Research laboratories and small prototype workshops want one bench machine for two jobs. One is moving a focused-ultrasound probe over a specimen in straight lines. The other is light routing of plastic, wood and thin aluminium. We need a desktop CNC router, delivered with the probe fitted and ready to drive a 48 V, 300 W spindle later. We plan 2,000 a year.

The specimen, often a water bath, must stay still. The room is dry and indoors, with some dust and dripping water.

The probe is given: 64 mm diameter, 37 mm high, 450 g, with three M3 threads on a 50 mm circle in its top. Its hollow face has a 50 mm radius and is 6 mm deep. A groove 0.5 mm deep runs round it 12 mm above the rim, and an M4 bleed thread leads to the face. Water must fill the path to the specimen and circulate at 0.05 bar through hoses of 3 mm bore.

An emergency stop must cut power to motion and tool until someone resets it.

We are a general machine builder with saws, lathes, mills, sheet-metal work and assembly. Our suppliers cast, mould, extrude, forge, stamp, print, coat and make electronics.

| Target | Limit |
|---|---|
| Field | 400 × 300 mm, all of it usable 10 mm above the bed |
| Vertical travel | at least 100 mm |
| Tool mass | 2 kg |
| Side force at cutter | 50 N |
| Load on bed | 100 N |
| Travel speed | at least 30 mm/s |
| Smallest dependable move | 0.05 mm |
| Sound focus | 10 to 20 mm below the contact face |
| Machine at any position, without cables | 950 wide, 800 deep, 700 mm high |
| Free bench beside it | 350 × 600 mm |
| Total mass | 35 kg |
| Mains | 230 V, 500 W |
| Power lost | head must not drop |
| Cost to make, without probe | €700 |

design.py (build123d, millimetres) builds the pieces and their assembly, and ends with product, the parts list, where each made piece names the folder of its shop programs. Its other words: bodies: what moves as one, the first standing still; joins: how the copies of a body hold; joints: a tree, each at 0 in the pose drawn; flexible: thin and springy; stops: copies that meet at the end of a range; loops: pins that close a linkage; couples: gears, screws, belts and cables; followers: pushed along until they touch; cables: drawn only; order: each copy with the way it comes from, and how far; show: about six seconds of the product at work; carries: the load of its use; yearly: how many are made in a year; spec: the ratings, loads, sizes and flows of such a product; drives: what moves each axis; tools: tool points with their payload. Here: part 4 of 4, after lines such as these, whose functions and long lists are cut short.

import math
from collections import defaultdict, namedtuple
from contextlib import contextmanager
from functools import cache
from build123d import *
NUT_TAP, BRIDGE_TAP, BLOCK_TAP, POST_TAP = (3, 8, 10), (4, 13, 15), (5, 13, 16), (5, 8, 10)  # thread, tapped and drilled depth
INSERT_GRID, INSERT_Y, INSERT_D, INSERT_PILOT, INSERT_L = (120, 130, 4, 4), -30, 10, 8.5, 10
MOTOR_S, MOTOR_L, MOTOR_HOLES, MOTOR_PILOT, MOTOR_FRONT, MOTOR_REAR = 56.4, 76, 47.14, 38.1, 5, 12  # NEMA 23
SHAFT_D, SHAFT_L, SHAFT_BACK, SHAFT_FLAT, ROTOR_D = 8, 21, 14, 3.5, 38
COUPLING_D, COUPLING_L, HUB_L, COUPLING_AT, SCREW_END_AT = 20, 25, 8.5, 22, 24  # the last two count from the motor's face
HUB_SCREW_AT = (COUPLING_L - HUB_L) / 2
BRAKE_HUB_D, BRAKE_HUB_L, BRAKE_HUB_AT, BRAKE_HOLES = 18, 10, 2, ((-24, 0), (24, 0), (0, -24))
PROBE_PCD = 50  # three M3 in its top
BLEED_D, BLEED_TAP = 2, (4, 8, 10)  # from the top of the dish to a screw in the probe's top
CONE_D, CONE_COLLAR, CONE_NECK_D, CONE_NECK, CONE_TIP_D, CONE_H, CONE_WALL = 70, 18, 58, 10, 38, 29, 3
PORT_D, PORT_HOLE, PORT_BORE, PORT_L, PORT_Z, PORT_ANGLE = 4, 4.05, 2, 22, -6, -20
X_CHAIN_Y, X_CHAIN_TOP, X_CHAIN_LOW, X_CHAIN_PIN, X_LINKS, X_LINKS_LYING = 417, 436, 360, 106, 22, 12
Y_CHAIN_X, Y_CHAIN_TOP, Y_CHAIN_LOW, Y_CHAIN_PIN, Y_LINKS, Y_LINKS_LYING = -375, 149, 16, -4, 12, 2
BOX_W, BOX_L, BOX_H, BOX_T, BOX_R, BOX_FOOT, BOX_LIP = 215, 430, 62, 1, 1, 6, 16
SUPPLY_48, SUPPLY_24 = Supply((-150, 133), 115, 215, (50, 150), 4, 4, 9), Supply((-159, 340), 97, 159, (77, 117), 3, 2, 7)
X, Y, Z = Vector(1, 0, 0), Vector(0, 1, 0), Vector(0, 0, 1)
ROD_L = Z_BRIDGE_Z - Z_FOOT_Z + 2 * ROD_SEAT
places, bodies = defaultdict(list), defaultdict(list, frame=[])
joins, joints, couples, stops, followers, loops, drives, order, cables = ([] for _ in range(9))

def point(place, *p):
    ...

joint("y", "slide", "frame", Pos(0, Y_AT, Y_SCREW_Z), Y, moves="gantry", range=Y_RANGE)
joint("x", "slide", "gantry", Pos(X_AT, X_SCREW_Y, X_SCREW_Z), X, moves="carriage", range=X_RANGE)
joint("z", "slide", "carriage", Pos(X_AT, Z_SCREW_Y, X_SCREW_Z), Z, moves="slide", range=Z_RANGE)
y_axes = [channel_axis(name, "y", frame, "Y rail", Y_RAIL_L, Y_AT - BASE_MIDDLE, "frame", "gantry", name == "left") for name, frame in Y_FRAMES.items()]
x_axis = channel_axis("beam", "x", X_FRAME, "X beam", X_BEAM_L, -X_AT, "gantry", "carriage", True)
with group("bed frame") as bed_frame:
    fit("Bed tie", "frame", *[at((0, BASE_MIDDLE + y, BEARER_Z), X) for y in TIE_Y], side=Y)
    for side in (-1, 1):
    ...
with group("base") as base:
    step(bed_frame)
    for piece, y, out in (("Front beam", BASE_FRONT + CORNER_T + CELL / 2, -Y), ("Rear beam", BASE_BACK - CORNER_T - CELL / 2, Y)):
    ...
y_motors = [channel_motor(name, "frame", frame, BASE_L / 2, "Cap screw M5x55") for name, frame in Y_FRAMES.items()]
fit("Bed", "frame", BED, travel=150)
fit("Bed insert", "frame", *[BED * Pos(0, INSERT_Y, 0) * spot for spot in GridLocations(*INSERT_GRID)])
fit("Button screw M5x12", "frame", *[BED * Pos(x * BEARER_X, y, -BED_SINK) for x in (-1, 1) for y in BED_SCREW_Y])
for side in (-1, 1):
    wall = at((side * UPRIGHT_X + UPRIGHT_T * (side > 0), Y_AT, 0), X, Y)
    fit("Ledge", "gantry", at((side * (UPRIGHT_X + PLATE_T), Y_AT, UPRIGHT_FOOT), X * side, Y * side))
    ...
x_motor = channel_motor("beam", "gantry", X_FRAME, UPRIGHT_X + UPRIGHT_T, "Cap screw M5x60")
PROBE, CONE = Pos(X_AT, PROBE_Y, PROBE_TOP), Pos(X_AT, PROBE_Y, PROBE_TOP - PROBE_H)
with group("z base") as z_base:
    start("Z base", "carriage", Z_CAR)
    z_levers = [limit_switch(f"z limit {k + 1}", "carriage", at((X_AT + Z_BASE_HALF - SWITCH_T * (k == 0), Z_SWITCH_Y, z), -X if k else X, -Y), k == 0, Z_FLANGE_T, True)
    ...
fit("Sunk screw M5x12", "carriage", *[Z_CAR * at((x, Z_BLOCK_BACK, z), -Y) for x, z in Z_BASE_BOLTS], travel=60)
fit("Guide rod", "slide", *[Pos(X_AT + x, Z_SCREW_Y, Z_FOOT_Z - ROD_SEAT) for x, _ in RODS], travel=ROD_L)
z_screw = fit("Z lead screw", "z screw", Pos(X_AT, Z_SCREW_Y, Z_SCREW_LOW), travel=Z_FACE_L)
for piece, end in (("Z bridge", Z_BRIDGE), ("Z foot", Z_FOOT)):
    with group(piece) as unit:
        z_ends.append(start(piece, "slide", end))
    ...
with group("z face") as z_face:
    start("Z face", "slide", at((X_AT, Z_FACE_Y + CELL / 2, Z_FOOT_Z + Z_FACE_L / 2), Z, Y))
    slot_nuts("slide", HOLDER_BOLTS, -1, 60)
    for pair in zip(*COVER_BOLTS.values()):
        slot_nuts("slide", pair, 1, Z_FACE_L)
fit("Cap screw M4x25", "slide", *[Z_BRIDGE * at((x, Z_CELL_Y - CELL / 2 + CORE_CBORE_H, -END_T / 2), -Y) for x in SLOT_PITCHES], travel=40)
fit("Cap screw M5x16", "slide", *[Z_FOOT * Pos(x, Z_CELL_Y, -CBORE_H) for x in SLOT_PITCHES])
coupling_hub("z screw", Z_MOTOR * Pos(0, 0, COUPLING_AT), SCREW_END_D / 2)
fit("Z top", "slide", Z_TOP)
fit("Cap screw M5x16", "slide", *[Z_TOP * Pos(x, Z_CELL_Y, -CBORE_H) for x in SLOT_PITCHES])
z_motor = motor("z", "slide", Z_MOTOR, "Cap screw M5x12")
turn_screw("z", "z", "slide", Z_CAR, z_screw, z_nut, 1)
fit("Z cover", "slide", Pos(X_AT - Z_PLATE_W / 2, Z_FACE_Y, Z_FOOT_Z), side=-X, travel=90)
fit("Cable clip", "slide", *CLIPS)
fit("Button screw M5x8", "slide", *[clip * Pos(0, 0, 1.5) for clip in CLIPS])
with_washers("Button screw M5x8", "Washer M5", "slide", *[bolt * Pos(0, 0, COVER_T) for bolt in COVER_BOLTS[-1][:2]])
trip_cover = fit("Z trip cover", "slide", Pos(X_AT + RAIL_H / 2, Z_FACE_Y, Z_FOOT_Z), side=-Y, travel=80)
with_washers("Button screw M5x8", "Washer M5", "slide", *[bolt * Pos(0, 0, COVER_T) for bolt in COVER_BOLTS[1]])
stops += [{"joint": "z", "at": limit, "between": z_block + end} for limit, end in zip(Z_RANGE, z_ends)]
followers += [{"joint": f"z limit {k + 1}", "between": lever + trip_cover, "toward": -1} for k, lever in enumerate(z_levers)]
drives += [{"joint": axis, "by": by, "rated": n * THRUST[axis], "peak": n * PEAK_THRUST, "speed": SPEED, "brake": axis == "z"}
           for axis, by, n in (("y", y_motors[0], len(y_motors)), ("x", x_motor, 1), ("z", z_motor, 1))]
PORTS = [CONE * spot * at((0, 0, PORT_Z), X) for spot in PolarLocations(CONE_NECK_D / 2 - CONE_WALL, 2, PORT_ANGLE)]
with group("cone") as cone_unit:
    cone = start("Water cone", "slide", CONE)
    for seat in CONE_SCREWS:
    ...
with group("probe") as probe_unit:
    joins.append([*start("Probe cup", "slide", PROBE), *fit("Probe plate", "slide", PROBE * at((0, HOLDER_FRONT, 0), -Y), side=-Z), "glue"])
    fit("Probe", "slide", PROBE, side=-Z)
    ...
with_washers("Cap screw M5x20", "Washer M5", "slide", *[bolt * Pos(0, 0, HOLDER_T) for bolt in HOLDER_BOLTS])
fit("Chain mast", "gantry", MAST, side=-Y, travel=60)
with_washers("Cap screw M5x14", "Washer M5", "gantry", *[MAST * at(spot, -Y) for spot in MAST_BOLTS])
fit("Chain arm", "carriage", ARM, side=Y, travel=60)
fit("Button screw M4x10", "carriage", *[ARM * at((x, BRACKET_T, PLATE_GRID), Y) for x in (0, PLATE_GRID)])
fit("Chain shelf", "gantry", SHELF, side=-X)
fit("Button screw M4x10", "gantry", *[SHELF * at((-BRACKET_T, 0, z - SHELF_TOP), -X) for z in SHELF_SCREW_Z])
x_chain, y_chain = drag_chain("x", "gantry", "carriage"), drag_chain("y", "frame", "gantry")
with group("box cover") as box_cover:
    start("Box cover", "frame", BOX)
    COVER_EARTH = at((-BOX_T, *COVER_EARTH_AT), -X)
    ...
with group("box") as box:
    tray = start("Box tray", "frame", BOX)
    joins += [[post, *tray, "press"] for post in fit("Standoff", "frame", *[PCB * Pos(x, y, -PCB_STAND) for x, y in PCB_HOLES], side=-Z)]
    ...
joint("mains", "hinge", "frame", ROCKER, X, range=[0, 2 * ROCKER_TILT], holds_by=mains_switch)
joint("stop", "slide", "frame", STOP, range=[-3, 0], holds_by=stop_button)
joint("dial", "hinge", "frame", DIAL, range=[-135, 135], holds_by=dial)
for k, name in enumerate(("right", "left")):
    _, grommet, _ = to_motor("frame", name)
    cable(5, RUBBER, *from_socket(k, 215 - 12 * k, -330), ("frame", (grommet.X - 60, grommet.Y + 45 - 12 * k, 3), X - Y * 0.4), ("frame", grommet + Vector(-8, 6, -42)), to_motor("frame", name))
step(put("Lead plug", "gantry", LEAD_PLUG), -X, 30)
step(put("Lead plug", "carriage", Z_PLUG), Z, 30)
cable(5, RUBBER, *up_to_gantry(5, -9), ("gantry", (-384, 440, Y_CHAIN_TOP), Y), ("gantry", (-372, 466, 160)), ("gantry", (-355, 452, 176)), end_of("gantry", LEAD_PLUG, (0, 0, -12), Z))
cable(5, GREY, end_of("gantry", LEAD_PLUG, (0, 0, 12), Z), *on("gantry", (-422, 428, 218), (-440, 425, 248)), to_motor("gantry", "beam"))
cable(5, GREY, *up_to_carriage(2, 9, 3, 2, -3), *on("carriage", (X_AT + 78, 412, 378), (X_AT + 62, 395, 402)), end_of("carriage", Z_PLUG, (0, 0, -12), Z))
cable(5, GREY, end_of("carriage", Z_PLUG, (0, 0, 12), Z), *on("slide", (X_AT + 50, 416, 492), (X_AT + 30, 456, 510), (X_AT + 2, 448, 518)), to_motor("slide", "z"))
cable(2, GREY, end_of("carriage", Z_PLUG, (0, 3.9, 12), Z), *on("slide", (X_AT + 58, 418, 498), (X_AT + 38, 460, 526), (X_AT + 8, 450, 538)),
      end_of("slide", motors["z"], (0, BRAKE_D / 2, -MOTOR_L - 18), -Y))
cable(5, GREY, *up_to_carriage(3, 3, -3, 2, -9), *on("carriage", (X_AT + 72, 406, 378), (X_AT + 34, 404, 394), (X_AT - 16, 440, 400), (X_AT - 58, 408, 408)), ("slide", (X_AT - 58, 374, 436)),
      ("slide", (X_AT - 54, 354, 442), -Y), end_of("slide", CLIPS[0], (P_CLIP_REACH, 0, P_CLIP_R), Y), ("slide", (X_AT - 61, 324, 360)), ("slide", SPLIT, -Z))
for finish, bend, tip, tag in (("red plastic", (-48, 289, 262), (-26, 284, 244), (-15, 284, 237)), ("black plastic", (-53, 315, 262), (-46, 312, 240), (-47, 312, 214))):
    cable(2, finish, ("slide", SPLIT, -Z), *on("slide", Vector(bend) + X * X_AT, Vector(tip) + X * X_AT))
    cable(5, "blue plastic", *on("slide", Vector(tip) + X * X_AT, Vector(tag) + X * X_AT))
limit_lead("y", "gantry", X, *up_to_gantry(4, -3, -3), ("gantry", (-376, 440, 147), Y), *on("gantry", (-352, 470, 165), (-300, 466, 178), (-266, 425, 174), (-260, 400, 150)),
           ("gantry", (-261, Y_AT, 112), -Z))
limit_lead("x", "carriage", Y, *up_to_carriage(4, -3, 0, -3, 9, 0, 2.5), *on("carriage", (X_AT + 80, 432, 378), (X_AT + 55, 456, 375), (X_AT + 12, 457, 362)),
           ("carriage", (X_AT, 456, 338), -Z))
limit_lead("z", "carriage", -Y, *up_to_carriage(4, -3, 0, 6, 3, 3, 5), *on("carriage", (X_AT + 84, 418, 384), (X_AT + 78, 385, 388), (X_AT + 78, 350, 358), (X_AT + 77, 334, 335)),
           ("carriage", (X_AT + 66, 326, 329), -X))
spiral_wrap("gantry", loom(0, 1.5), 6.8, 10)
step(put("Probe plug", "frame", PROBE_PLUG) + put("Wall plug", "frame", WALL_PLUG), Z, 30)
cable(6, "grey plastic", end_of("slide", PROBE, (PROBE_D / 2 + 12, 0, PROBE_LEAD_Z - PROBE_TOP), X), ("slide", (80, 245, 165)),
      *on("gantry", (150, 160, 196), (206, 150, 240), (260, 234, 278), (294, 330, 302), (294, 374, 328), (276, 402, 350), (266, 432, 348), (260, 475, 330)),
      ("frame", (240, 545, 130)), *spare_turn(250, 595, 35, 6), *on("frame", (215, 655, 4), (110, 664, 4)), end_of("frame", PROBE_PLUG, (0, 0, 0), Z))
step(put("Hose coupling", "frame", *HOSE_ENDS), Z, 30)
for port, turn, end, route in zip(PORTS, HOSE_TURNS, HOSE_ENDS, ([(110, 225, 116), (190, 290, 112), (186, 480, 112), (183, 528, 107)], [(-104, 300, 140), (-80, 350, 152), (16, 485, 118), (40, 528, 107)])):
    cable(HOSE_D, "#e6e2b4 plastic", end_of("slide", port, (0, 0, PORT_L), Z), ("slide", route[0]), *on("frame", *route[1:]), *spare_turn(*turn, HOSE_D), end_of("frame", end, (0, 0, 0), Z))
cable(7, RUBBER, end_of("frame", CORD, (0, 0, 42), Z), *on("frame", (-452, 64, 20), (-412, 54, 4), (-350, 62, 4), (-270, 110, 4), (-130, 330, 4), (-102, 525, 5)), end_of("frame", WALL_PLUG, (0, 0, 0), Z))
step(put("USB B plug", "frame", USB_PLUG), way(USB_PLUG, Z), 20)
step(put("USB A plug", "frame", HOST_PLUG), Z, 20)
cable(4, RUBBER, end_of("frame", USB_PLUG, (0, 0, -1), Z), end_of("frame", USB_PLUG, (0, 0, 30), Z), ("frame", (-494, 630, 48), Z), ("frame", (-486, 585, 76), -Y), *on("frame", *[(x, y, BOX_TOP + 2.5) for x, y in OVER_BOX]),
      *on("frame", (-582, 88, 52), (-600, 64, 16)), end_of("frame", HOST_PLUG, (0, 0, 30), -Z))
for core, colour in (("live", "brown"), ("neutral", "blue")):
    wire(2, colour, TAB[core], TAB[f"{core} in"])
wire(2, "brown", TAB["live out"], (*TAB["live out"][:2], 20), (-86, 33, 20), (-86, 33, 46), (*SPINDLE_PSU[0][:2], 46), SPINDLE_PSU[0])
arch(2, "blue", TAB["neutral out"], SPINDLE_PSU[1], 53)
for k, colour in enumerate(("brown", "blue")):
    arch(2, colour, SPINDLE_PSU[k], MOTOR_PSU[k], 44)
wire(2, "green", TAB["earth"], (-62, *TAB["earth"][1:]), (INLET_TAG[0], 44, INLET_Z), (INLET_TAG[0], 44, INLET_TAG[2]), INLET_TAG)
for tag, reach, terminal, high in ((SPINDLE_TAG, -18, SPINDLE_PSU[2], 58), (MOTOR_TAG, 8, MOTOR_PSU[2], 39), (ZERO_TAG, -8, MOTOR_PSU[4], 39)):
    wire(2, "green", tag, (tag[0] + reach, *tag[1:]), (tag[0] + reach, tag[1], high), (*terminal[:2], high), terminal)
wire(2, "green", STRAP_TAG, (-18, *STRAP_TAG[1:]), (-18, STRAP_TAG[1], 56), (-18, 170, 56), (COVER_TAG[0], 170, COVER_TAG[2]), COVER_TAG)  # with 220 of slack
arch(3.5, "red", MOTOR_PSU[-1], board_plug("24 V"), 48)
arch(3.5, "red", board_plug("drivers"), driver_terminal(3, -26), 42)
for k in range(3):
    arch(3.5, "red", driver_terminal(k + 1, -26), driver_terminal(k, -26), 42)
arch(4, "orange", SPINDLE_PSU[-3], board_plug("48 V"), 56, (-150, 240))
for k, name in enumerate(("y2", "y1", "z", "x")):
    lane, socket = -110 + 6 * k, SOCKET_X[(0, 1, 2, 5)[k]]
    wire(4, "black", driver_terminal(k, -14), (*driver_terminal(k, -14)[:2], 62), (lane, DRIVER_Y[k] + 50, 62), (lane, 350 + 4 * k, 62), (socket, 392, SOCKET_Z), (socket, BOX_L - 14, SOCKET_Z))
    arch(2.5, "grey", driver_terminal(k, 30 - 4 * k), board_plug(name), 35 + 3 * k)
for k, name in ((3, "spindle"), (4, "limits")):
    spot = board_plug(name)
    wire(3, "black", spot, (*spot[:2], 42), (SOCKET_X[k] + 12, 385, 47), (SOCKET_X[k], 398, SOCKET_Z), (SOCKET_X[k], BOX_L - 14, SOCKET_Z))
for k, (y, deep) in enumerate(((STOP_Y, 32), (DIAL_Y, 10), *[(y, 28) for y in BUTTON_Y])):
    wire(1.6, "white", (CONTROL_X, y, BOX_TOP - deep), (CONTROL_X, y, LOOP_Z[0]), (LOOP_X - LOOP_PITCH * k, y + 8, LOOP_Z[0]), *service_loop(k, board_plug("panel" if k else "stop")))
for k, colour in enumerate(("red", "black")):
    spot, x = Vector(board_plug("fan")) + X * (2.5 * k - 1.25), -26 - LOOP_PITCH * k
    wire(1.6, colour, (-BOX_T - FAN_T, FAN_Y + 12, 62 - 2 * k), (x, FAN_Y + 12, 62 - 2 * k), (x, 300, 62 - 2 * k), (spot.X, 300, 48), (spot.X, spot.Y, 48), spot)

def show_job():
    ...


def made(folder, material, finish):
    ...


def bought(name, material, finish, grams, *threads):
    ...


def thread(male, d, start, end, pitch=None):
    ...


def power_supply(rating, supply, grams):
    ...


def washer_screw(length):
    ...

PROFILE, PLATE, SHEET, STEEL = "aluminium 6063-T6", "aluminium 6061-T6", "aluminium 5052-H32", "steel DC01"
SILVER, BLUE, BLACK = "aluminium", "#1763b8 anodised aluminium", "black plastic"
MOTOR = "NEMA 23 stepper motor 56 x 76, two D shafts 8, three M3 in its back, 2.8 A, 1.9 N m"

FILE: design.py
BRAKE = "spring-applied brake 24 V 8 W, 0.5 N m, with hub for a shaft of 8"
LEAD_SCREW, Z_LEAD_SCREW = (f"lead screw Tr10x8 (P2), ends turned to 8 h6 and grooved, with anti-backlash nut sprung to {force} N" for force in (80, 25))
COUPLING, SWITCH = "jaw coupling D20 L25, bores 8, 5 N m", "lever microswitch V3, long lever 50 mm, 5 A 250 V"
X_CHAIN, Y_CHAIN = (f"cable drag chain 18 x 25, R39, {links} links with end brackets" for links in (X_LINKS, Y_LINKS))
INLET_UNIT, STOP_UNIT = "IEC C14 inlet with lit two-pole switch and T5A fuse, 10 A 250 V", "emergency stop button 16 mm, latching, 2 NC, 5 A 250 V"
BUTTON_UNIT, POT_UNIT = "panel push button 16 mm, momentary, ring lit 5 V", "potentiometer 10 k, 16 mm, shaft 6"

product = {
    "name": "PROVerXL 4030 desktop CNC router with an ultrasound probe",
    "yearly": 2000,
    "pieces": {
        "Y rail": made("y_rail", PROFILE, SILVER),
        "X beam": made("x_beam", PROFILE, SILVER),
        "Bed bearer": made("bed_bearer", PROFILE, SILVER),
        "Bed tie": made("bed_tie", PROFILE, SILVER),
        "Nut block": made("nut_block", PROFILE, SILVER),
        "Motor mount": made("motor_mount", PROFILE, SILVER),
        "Chain mast": made("chain_mast", PROFILE, SILVER),
        "Z base": made("z_base", PROFILE, SILVER),
        "Z block": made("z_block", PROFILE, SILVER),
        "Front beam": made("cross_beam", PROFILE, BLUE),
        "Rear beam": made("cross_beam", PROFILE, SILVER),
        "Z face": made("z_face", PROFILE, BLUE),
        "Corner plate": made("corner_plate", SHEET, BLUE),
        "Mirrored corner plate": made("mirrored_corner_plate", SHEET, BLUE),
        "Upright": made("upright", PLATE, BLUE),
        "Bearing plate": made("bearing_plate", PLATE, SILVER),
        "Inner plate": made("inner_plate", PLATE, SILVER),
        "Outer plate": made("outer_plate", PLATE, SILVER),
        "Ledge": made("ledge", PLATE, SILVER),
        "Stop post": made("stop_post", PLATE, SILVER),
        "Short stop post": made("short_stop_post", PLATE, SILVER),
        "Long stop post": made("long_stop_post", PLATE, SILVER),
        "Hand knob": made("hand_knob", PLATE, SILVER),
        "Eccentric": made("eccentric", PLATE, SILVER),
        "Axle sleeve": made("axle_sleeve", PLATE, SILVER),
        "Z top": made("z_top", PLATE, SILVER),
        "Z bridge": made("z_bridge", PLATE, SILVER),
        "Z foot": made("z_foot", PLATE, SILVER),
        "Wheel spacer": made("wheel_spacer", PLATE, SILVER),
        "Distance tube": made("distance_tube", PLATE, SILVER),
        "Wheel": made("wheel", "acetal (POM)", BLACK),
        "Nameplate": made("nameplate", SHEET, SILVER),
        "Z cover": made("z_cover", SHEET, SILVER),
        "Z trip cover": made("z_trip_cover", SHEET, SILVER),
        "Chain arm": made("chain_arm", SHEET, SILVER),
        "Chain shelf": made("chain_shelf", SHEET, SILVER),
        "Chain strap": made("chain_strap", SHEET, SILVER),
        "Bed": made("bed", "MDF", "MDF"),
        "Probe cup": made("probe_cup", "acrylic", "clear"),
        "Probe plate": made("probe_plate", "acrylic", "clear"),
        "Water cone": made("water_cone", "acrylic", "clear"),
        "Water port": made("water_port", "brass C360", "brass"),
        "Box tray": made("box_tray", STEEL, "black paint"),
        "Box cover": made("box_cover", STEEL, "black paint"),
        "Controller board": made("controller_board", "FR4", "green plastic"),
        "Motor flange": bought(MOTOR, "die-cast aluminium", SILVER, 70),
        "Motor stator": bought(MOTOR, "laminated steel", "black paint", 560),
        "Motor cap": bought(MOTOR, "die-cast aluminium", SILVER, 60, *[thread(False, 3, (x, y, -MOTOR_L), (x, y, NUT_TAP[1] - MOTOR_L)) for x, y in BRAKE_HOLES]),
        "Motor rotor": bought(MOTOR, "steel", "ground steel", 360),
        "Brake": bought(BRAKE, "steel", "black paint", 200),
        "Brake hub": bought(BRAKE, "steel", "ground steel", 16, thread(False, 4, (0, SHAFT_D / 2, BRAKE_HUB_L / 2), (0, BRAKE_HUB_D / 2, BRAKE_HUB_L / 2))),
        "Coupling hub": bought(COUPLING, "aluminium", SILVER, 7, thread(False, 4, (0, SHAFT_D / 2, HUB_SCREW_AT), (0, COUPLING_D / 2, HUB_SCREW_AT))),
        "Coupling spider": bought(COUPLING, "TPU", "red plastic", 2),
        "X lead screw": bought(LEAD_SCREW, "stainless steel 304", "stainless steel", 338),
        "Y lead screw": bought(LEAD_SCREW, "stainless steel 304", "stainless steel", 301),
        "Z lead screw": bought(Z_LEAD_SCREW, "stainless steel 304", "stainless steel", 104),
        "Lead nut": bought(LEAD_SCREW, "brass", "brass", 25),
        "Nut spring": bought(LEAD_SCREW, "spring steel", "zinc steel", 4.5),
        "Z lead nut": bought(Z_LEAD_SCREW, "brass", "brass", 25),
        "Z nut spring": bought(Z_LEAD_SCREW, "spring steel", "zinc steel", 2.4),
        "Bearing outer ring": {"bought": "BEARING 688"},
        "Bearing inner ring": {"bought": "BEARING 688"},
        "Shim": bought("shim ring 8 x 11, picked from 0.1 to 0.6 thick", "steel strip, cold rolled", "steel", 0.1),
        "E-clip": {"bought": "DIN6799 7", "finish": "blackened steel"},
        "Guide rod": bought("linear shaft 12 h6 x 186, hardened and ground, M5 in both ends", "hardened shaft steel", "chrome", 160, thread(False, 5, 0, 16), thread(False, 5, ROD_L, ROD_L - 16)),
        "Ball bush": bought("linear ball bush 12 x 21 x 30, standard, 410 N", "bearing steel", "ground steel", 32),
        "Circlip": {**bought("bore circlip DIN 472 21 x 1, groove 22 x 1.1", "spring steel", "blackened steel", 0.9), "flexible": True},
        "Switch case": bought(SWITCH, "pbt", "#1c3f9c plastic", 6.1),
        "Switch lever": bought(SWITCH, "stainless steel 301", "stainless steel", 1),
        "Receptacle": bought("insulated push-on receptacle 4.8 x 0.5", "brass", "#3fa3b8 plastic", 0.6),
        "X chain fixed end": bought(X_CHAIN, "PA6", BLACK, 7),
        "X chain link": bought(X_CHAIN, "PA6", BLACK, 10),
        "X chain moving end": bought(X_CHAIN, "PA6", BLACK, 7),
        "Y chain fixed end": bought(Y_CHAIN, "PA6", BLACK, 7),
        "Y chain link": bought(Y_CHAIN, "PA6", BLACK, 10),
        "Y chain moving end": bought(Y_CHAIN, "PA6", BLACK, 7),
        "Probe": bought("focused ultrasound transducer, 64 mm, with a central bore", "stainless steel 316", "stainless steel", 450, thread(False, BLEED_TAP[0], 0, -BLEED_TAP[1]),
                        *[thread(False, 3, spot.position, spot.position - Z * 8) for spot in PolarLocations(PROBE_PCD / 2, 3, -90)]),
        "Cone seal": {"bought": "ORING 64x1.5"},
        "Bleed screw": {"bought": "ISO7380 M4x6", "finish": "stainless steel"},
        "Sealing washer": {"bought": "NYLON M4"},
        "Membrane": bought("acoustic membrane, polyurethane film 38 x 0.3", "TPU", "clear", 0.4),
        "Cable clip": bought("nylon P-clip for 5 mm cable, loop 4.8", "PA6", BLACK, 1),
        "Spindle supply": power_supply("48 V, 350 W, 7.3 A", SUPPLY_48, 760),
        "Motor supply": power_supply("24 V, 150 W, 6.5 A", SUPPLY_24, 480),
        "Stepper driver": bought("two-phase stepper driver, 18 to 30 V, 3.2 A, step and direction", "aluminium", BLACK, 110),
        "Fan": bought("axial fan 40 x 40 x 10, 24 V 1.5 W, 11 m3/h", "PBT-GF30", BLACK, 14),
        "Mains inlet": bought(INLET_UNIT, "PA6 V0", BLACK, 28),
        "Mains rocker": bought(INLET_UNIT, "PC V0", "#e0401a plastic", 2),
        "Cord socket": bought("IEC C13 cord socket, moulded on, 10 A 250 V", "PVC", BLACK, 25),
        "Wall plug": bought("earthed mains plug CEE 7/7, moulded on, 10 A", "PVC", BLACK, 38),
        "Lead plug": bought("keyed six-pole wire-to-wire plug pair, 5 A", "PA6", BLACK, 4),
        "USB B plug": bought("USB type B plug, moulded on", "PVC", BLACK, 7),
        "USB A plug": bought("USB type A plug, moulded on", "PVC", BLACK, 7),
        "Probe plug": bought("BNC plug, 50 ohm", "brass", "nickel", 14),
        "Hose coupling": bought("Luer lock hose coupling for 3 mm bore", "PP", "white plastic", 0.8),
        "Stop button body": bought(STOP_UNIT, "PA6 V0", BLACK, 14, thread(True, 16, 0, -14, 1)),
        "Stop button head": bought(STOP_UNIT, "PA6", "#d8351c plastic", 5),
        "Push button": bought(BUTTON_UNIT, "PC", "#3a48d8 plastic", 10, thread(True, 16, 0, -20, 1)),
        "Push button cap": bought(BUTTON_UNIT, "stainless steel 304", "stainless steel", 2),
        "Speed pot": bought(POT_UNIT, "zinc", "zinc steel", 6, thread(True, 7, -BOX_T, 5, 0.75)),
        "Speed pot shaft": bought(POT_UNIT, "aluminium", SILVER, 1.5),
        "Pot nut": bought("panel nut M7 x 0.75", "brass", "nickel", 0.7, thread(False, 7, 0, 2, 0.75)),
        "Speed knob": bought("fluted control knob 28 mm, push-on for a 6 mm shaft", "ABS", BLACK, 6),
        "Cable socket": bought("GX16 panel socket, 4 or 6 pins for 5 A, 2 pins for 7 A", "zinc", "nickel", 10, thread(True, 16, 0, -8, 1), thread(True, 16, 2, 8, 1)),
        "Cable plug": bought("GX16 keyed cable plug with screwed ring, to match its socket", "zinc", "nickel", 16, thread(False, 16, 2.5, 8, 1)),
        "Panel nut": bought("panel nut M16 x 1", "brass", "nickel", 2.8, thread(False, 16, 0, 3, 1)),
        "Earth tag": bought("crimp ring terminal M4, 0.5-1.5 mm2", "copper", "tin", 0.6),
        "Box foot": {"bought": "FOOT 20x6"},
        "Standoff": {"bought": "STANDOFF M3x8"},
        "Slot nut": bought("T-slot nut for profile 20, slot 6, M5, with sprung ball, steel", "mild steel", "zinc steel", 2.6, thread(False, 5, 1.3, -3.5)),
        "Bed insert": bought("threaded insert for wood M6 x 10, flush", "zinc", "zinc steel", 2.5, thread(True, INSERT_D, 0, -INSERT_L, -2.5), thread(False, 6, -2.5, -INSERT_L)),
        "Nut M4": {"bought": "ISO4032 M4"},
        "Lock nut M3": {"bought": "ISO10511 M3", "finish": "zinc steel"},
        "Stud M3x10": {"bought": "STUD M3x10"},
        "Stud M4x12": {"bought": "STUD M4x12"},
        "Insert M2": {"bought": "INSERT M2x3"},
        "Washer M3": {"bought": "ISO7089 M3", "finish": "stainless steel"},
        "Washer M4": {"bought": "ISO7089 M4", "finish": "zinc steel"},
        "Washer M5": {"bought": "ISO7089 M5", "finish": "zinc steel"},
        "Toothed washer": bought("toothed lock washer M4, DIN 6798 A", "spring steel", "zinc steel", 0.15),
        "Washer screw M5x10": washer_screw(10),
        "Washer screw M5x12": washer_screw(12),
        "Washer screw M5x14": washer_screw(14),
        "Washer screw M5x16": washer_screw(16),
        "Washer screw M5x18": washer_screw(18),
        "Washer screw M5x35": washer_screw(35),
        "Cap screw M3x10": {"bought": "ISO4762 M3x10", "finish": "zinc steel"},
        "Cap screw M3x16": {"bought": "ISO4762 M3x16", "finish": "zinc steel"},
        "Cap screw M3x20": {"bought": "ISO4762 M3x20", "finish": "zinc steel"},
        "Cap screw M3x25": {"bought": "ISO4762 M3x25", "finish": "zinc steel"},
        "Cap screw M4x25": {"bought": "ISO4762 M4x25", "finish": "blackened steel"},
        "Cap screw M5x10": {"bought": "ISO4762 M5x10", "finish": "zinc steel"},
        "Cap screw M5x12": {"bought": "ISO4762 M5x12", "finish": "zinc steel"},
        "Cap screw M5x14": {"bought": "ISO4762 M5x14", "finish": "zinc steel"},
        "Cap screw M5x16": {"bought": "ISO4762 M5x16", "finish": "blackened steel"},
        "Cap screw M5x20": {"bought": "ISO4762 M5x20", "finish": "zinc steel"},
        "Cap screw M5x25": {"bought": "ISO4762 M5x25", "finish": "zinc steel"},
        "Cap screw M5x55": {"bought": "ISO4762 M5x55", "finish": "zinc steel"},
        "Cap screw M5x60": {"bought": "ISO4762 M5x60", "finish": "zinc steel"},
        "Sunk screw M3x10": {"bought": "ISO10642 M3x10", "finish": "stainless steel"},
        "Sunk screw M5x12": {"bought": "ISO10642 M5x12", "finish": "stainless steel"},
        "Sunk screw M5x16": {"bought": "ISO10642 M5x16", "finish": "stainless steel"},
        "Sunk screw M5x20": {"bought": "ISO10642 M5x20", "finish": "stainless steel"},
        "Sunk screw M5x60": {"bought": "ISO10642 M5x60", "finish": "stainless steel"},
        "Black sunk screw M5x12": {"bought": "ISO10642 M5x12", "finish": "blackened steel"},
        "Button screw M3x3": {"bought": "ISO7380 M3x3", "finish": "zinc steel"},
        "Button screw M3x6": {"bought": "ISO7380 M3x6", "finish": "zinc steel"},
        "Button screw M4x5": {"bought": "ISO7380 M4x5", "finish": "zinc steel"},
        "Button screw M4x6": {"bought": "ISO7380 M4x6", "finish": "zinc steel"},
        "Button screw M4x10": {"bought": "ISO7380 M4x10", "finish": "zinc steel"},
        "Button screw M4x12": {"bought": "ISO7380 M4x12", "finish": "zinc steel"},
        "Button screw M5x8": {"bought": "ISO7380 M5x8", "finish": "zinc steel"},
        "Button screw M5x12": {"bought": "ISO7380 M5x12", "finish": "zinc steel"},
        "Set screw M2x3": {"bought": "ISO4026 M2x3"},
        "Set screw M4x5": {"bought": "ISO4026 M4x5"},
        "Set screw M4x12": {"bought": "ISO4026 M4x12"},
        "Tapping screw 2.9x6.5": {"bought": "TAPPING 2.9x6.5", "finish": "zinc steel"},
        "Tapping screw 2.9x9.5": {"bought": "TAPPING 2.9x9.5", "finish": "zinc steel"},
    },
    "bodies": bodies, "joins": joins, "joints": joints, "stops": stops, "loops": loops, "couples": couples, "followers": followers,
    "drives": drives,
    "tools": [{"on": "Probe-1", "at": point(CONE, 0, 0, -CONE_H), "payload_kg": 2}],
    "cables": cables,
    "order": order,
    "show": show_job(),
    "carries": [{"on": ["Bed-1"], "newtons": 100}],
    "spec": {"grams": 28250, "volts": 230, "watts": 500,
             "flows": [{"of": "water", "bar": 0.05, "in": point(PORTS[0], 0, 0, PORT_L - 1), "out": point(PORTS[1], 0, 0, PORT_L - 1), "bore": 1.8}]},
}
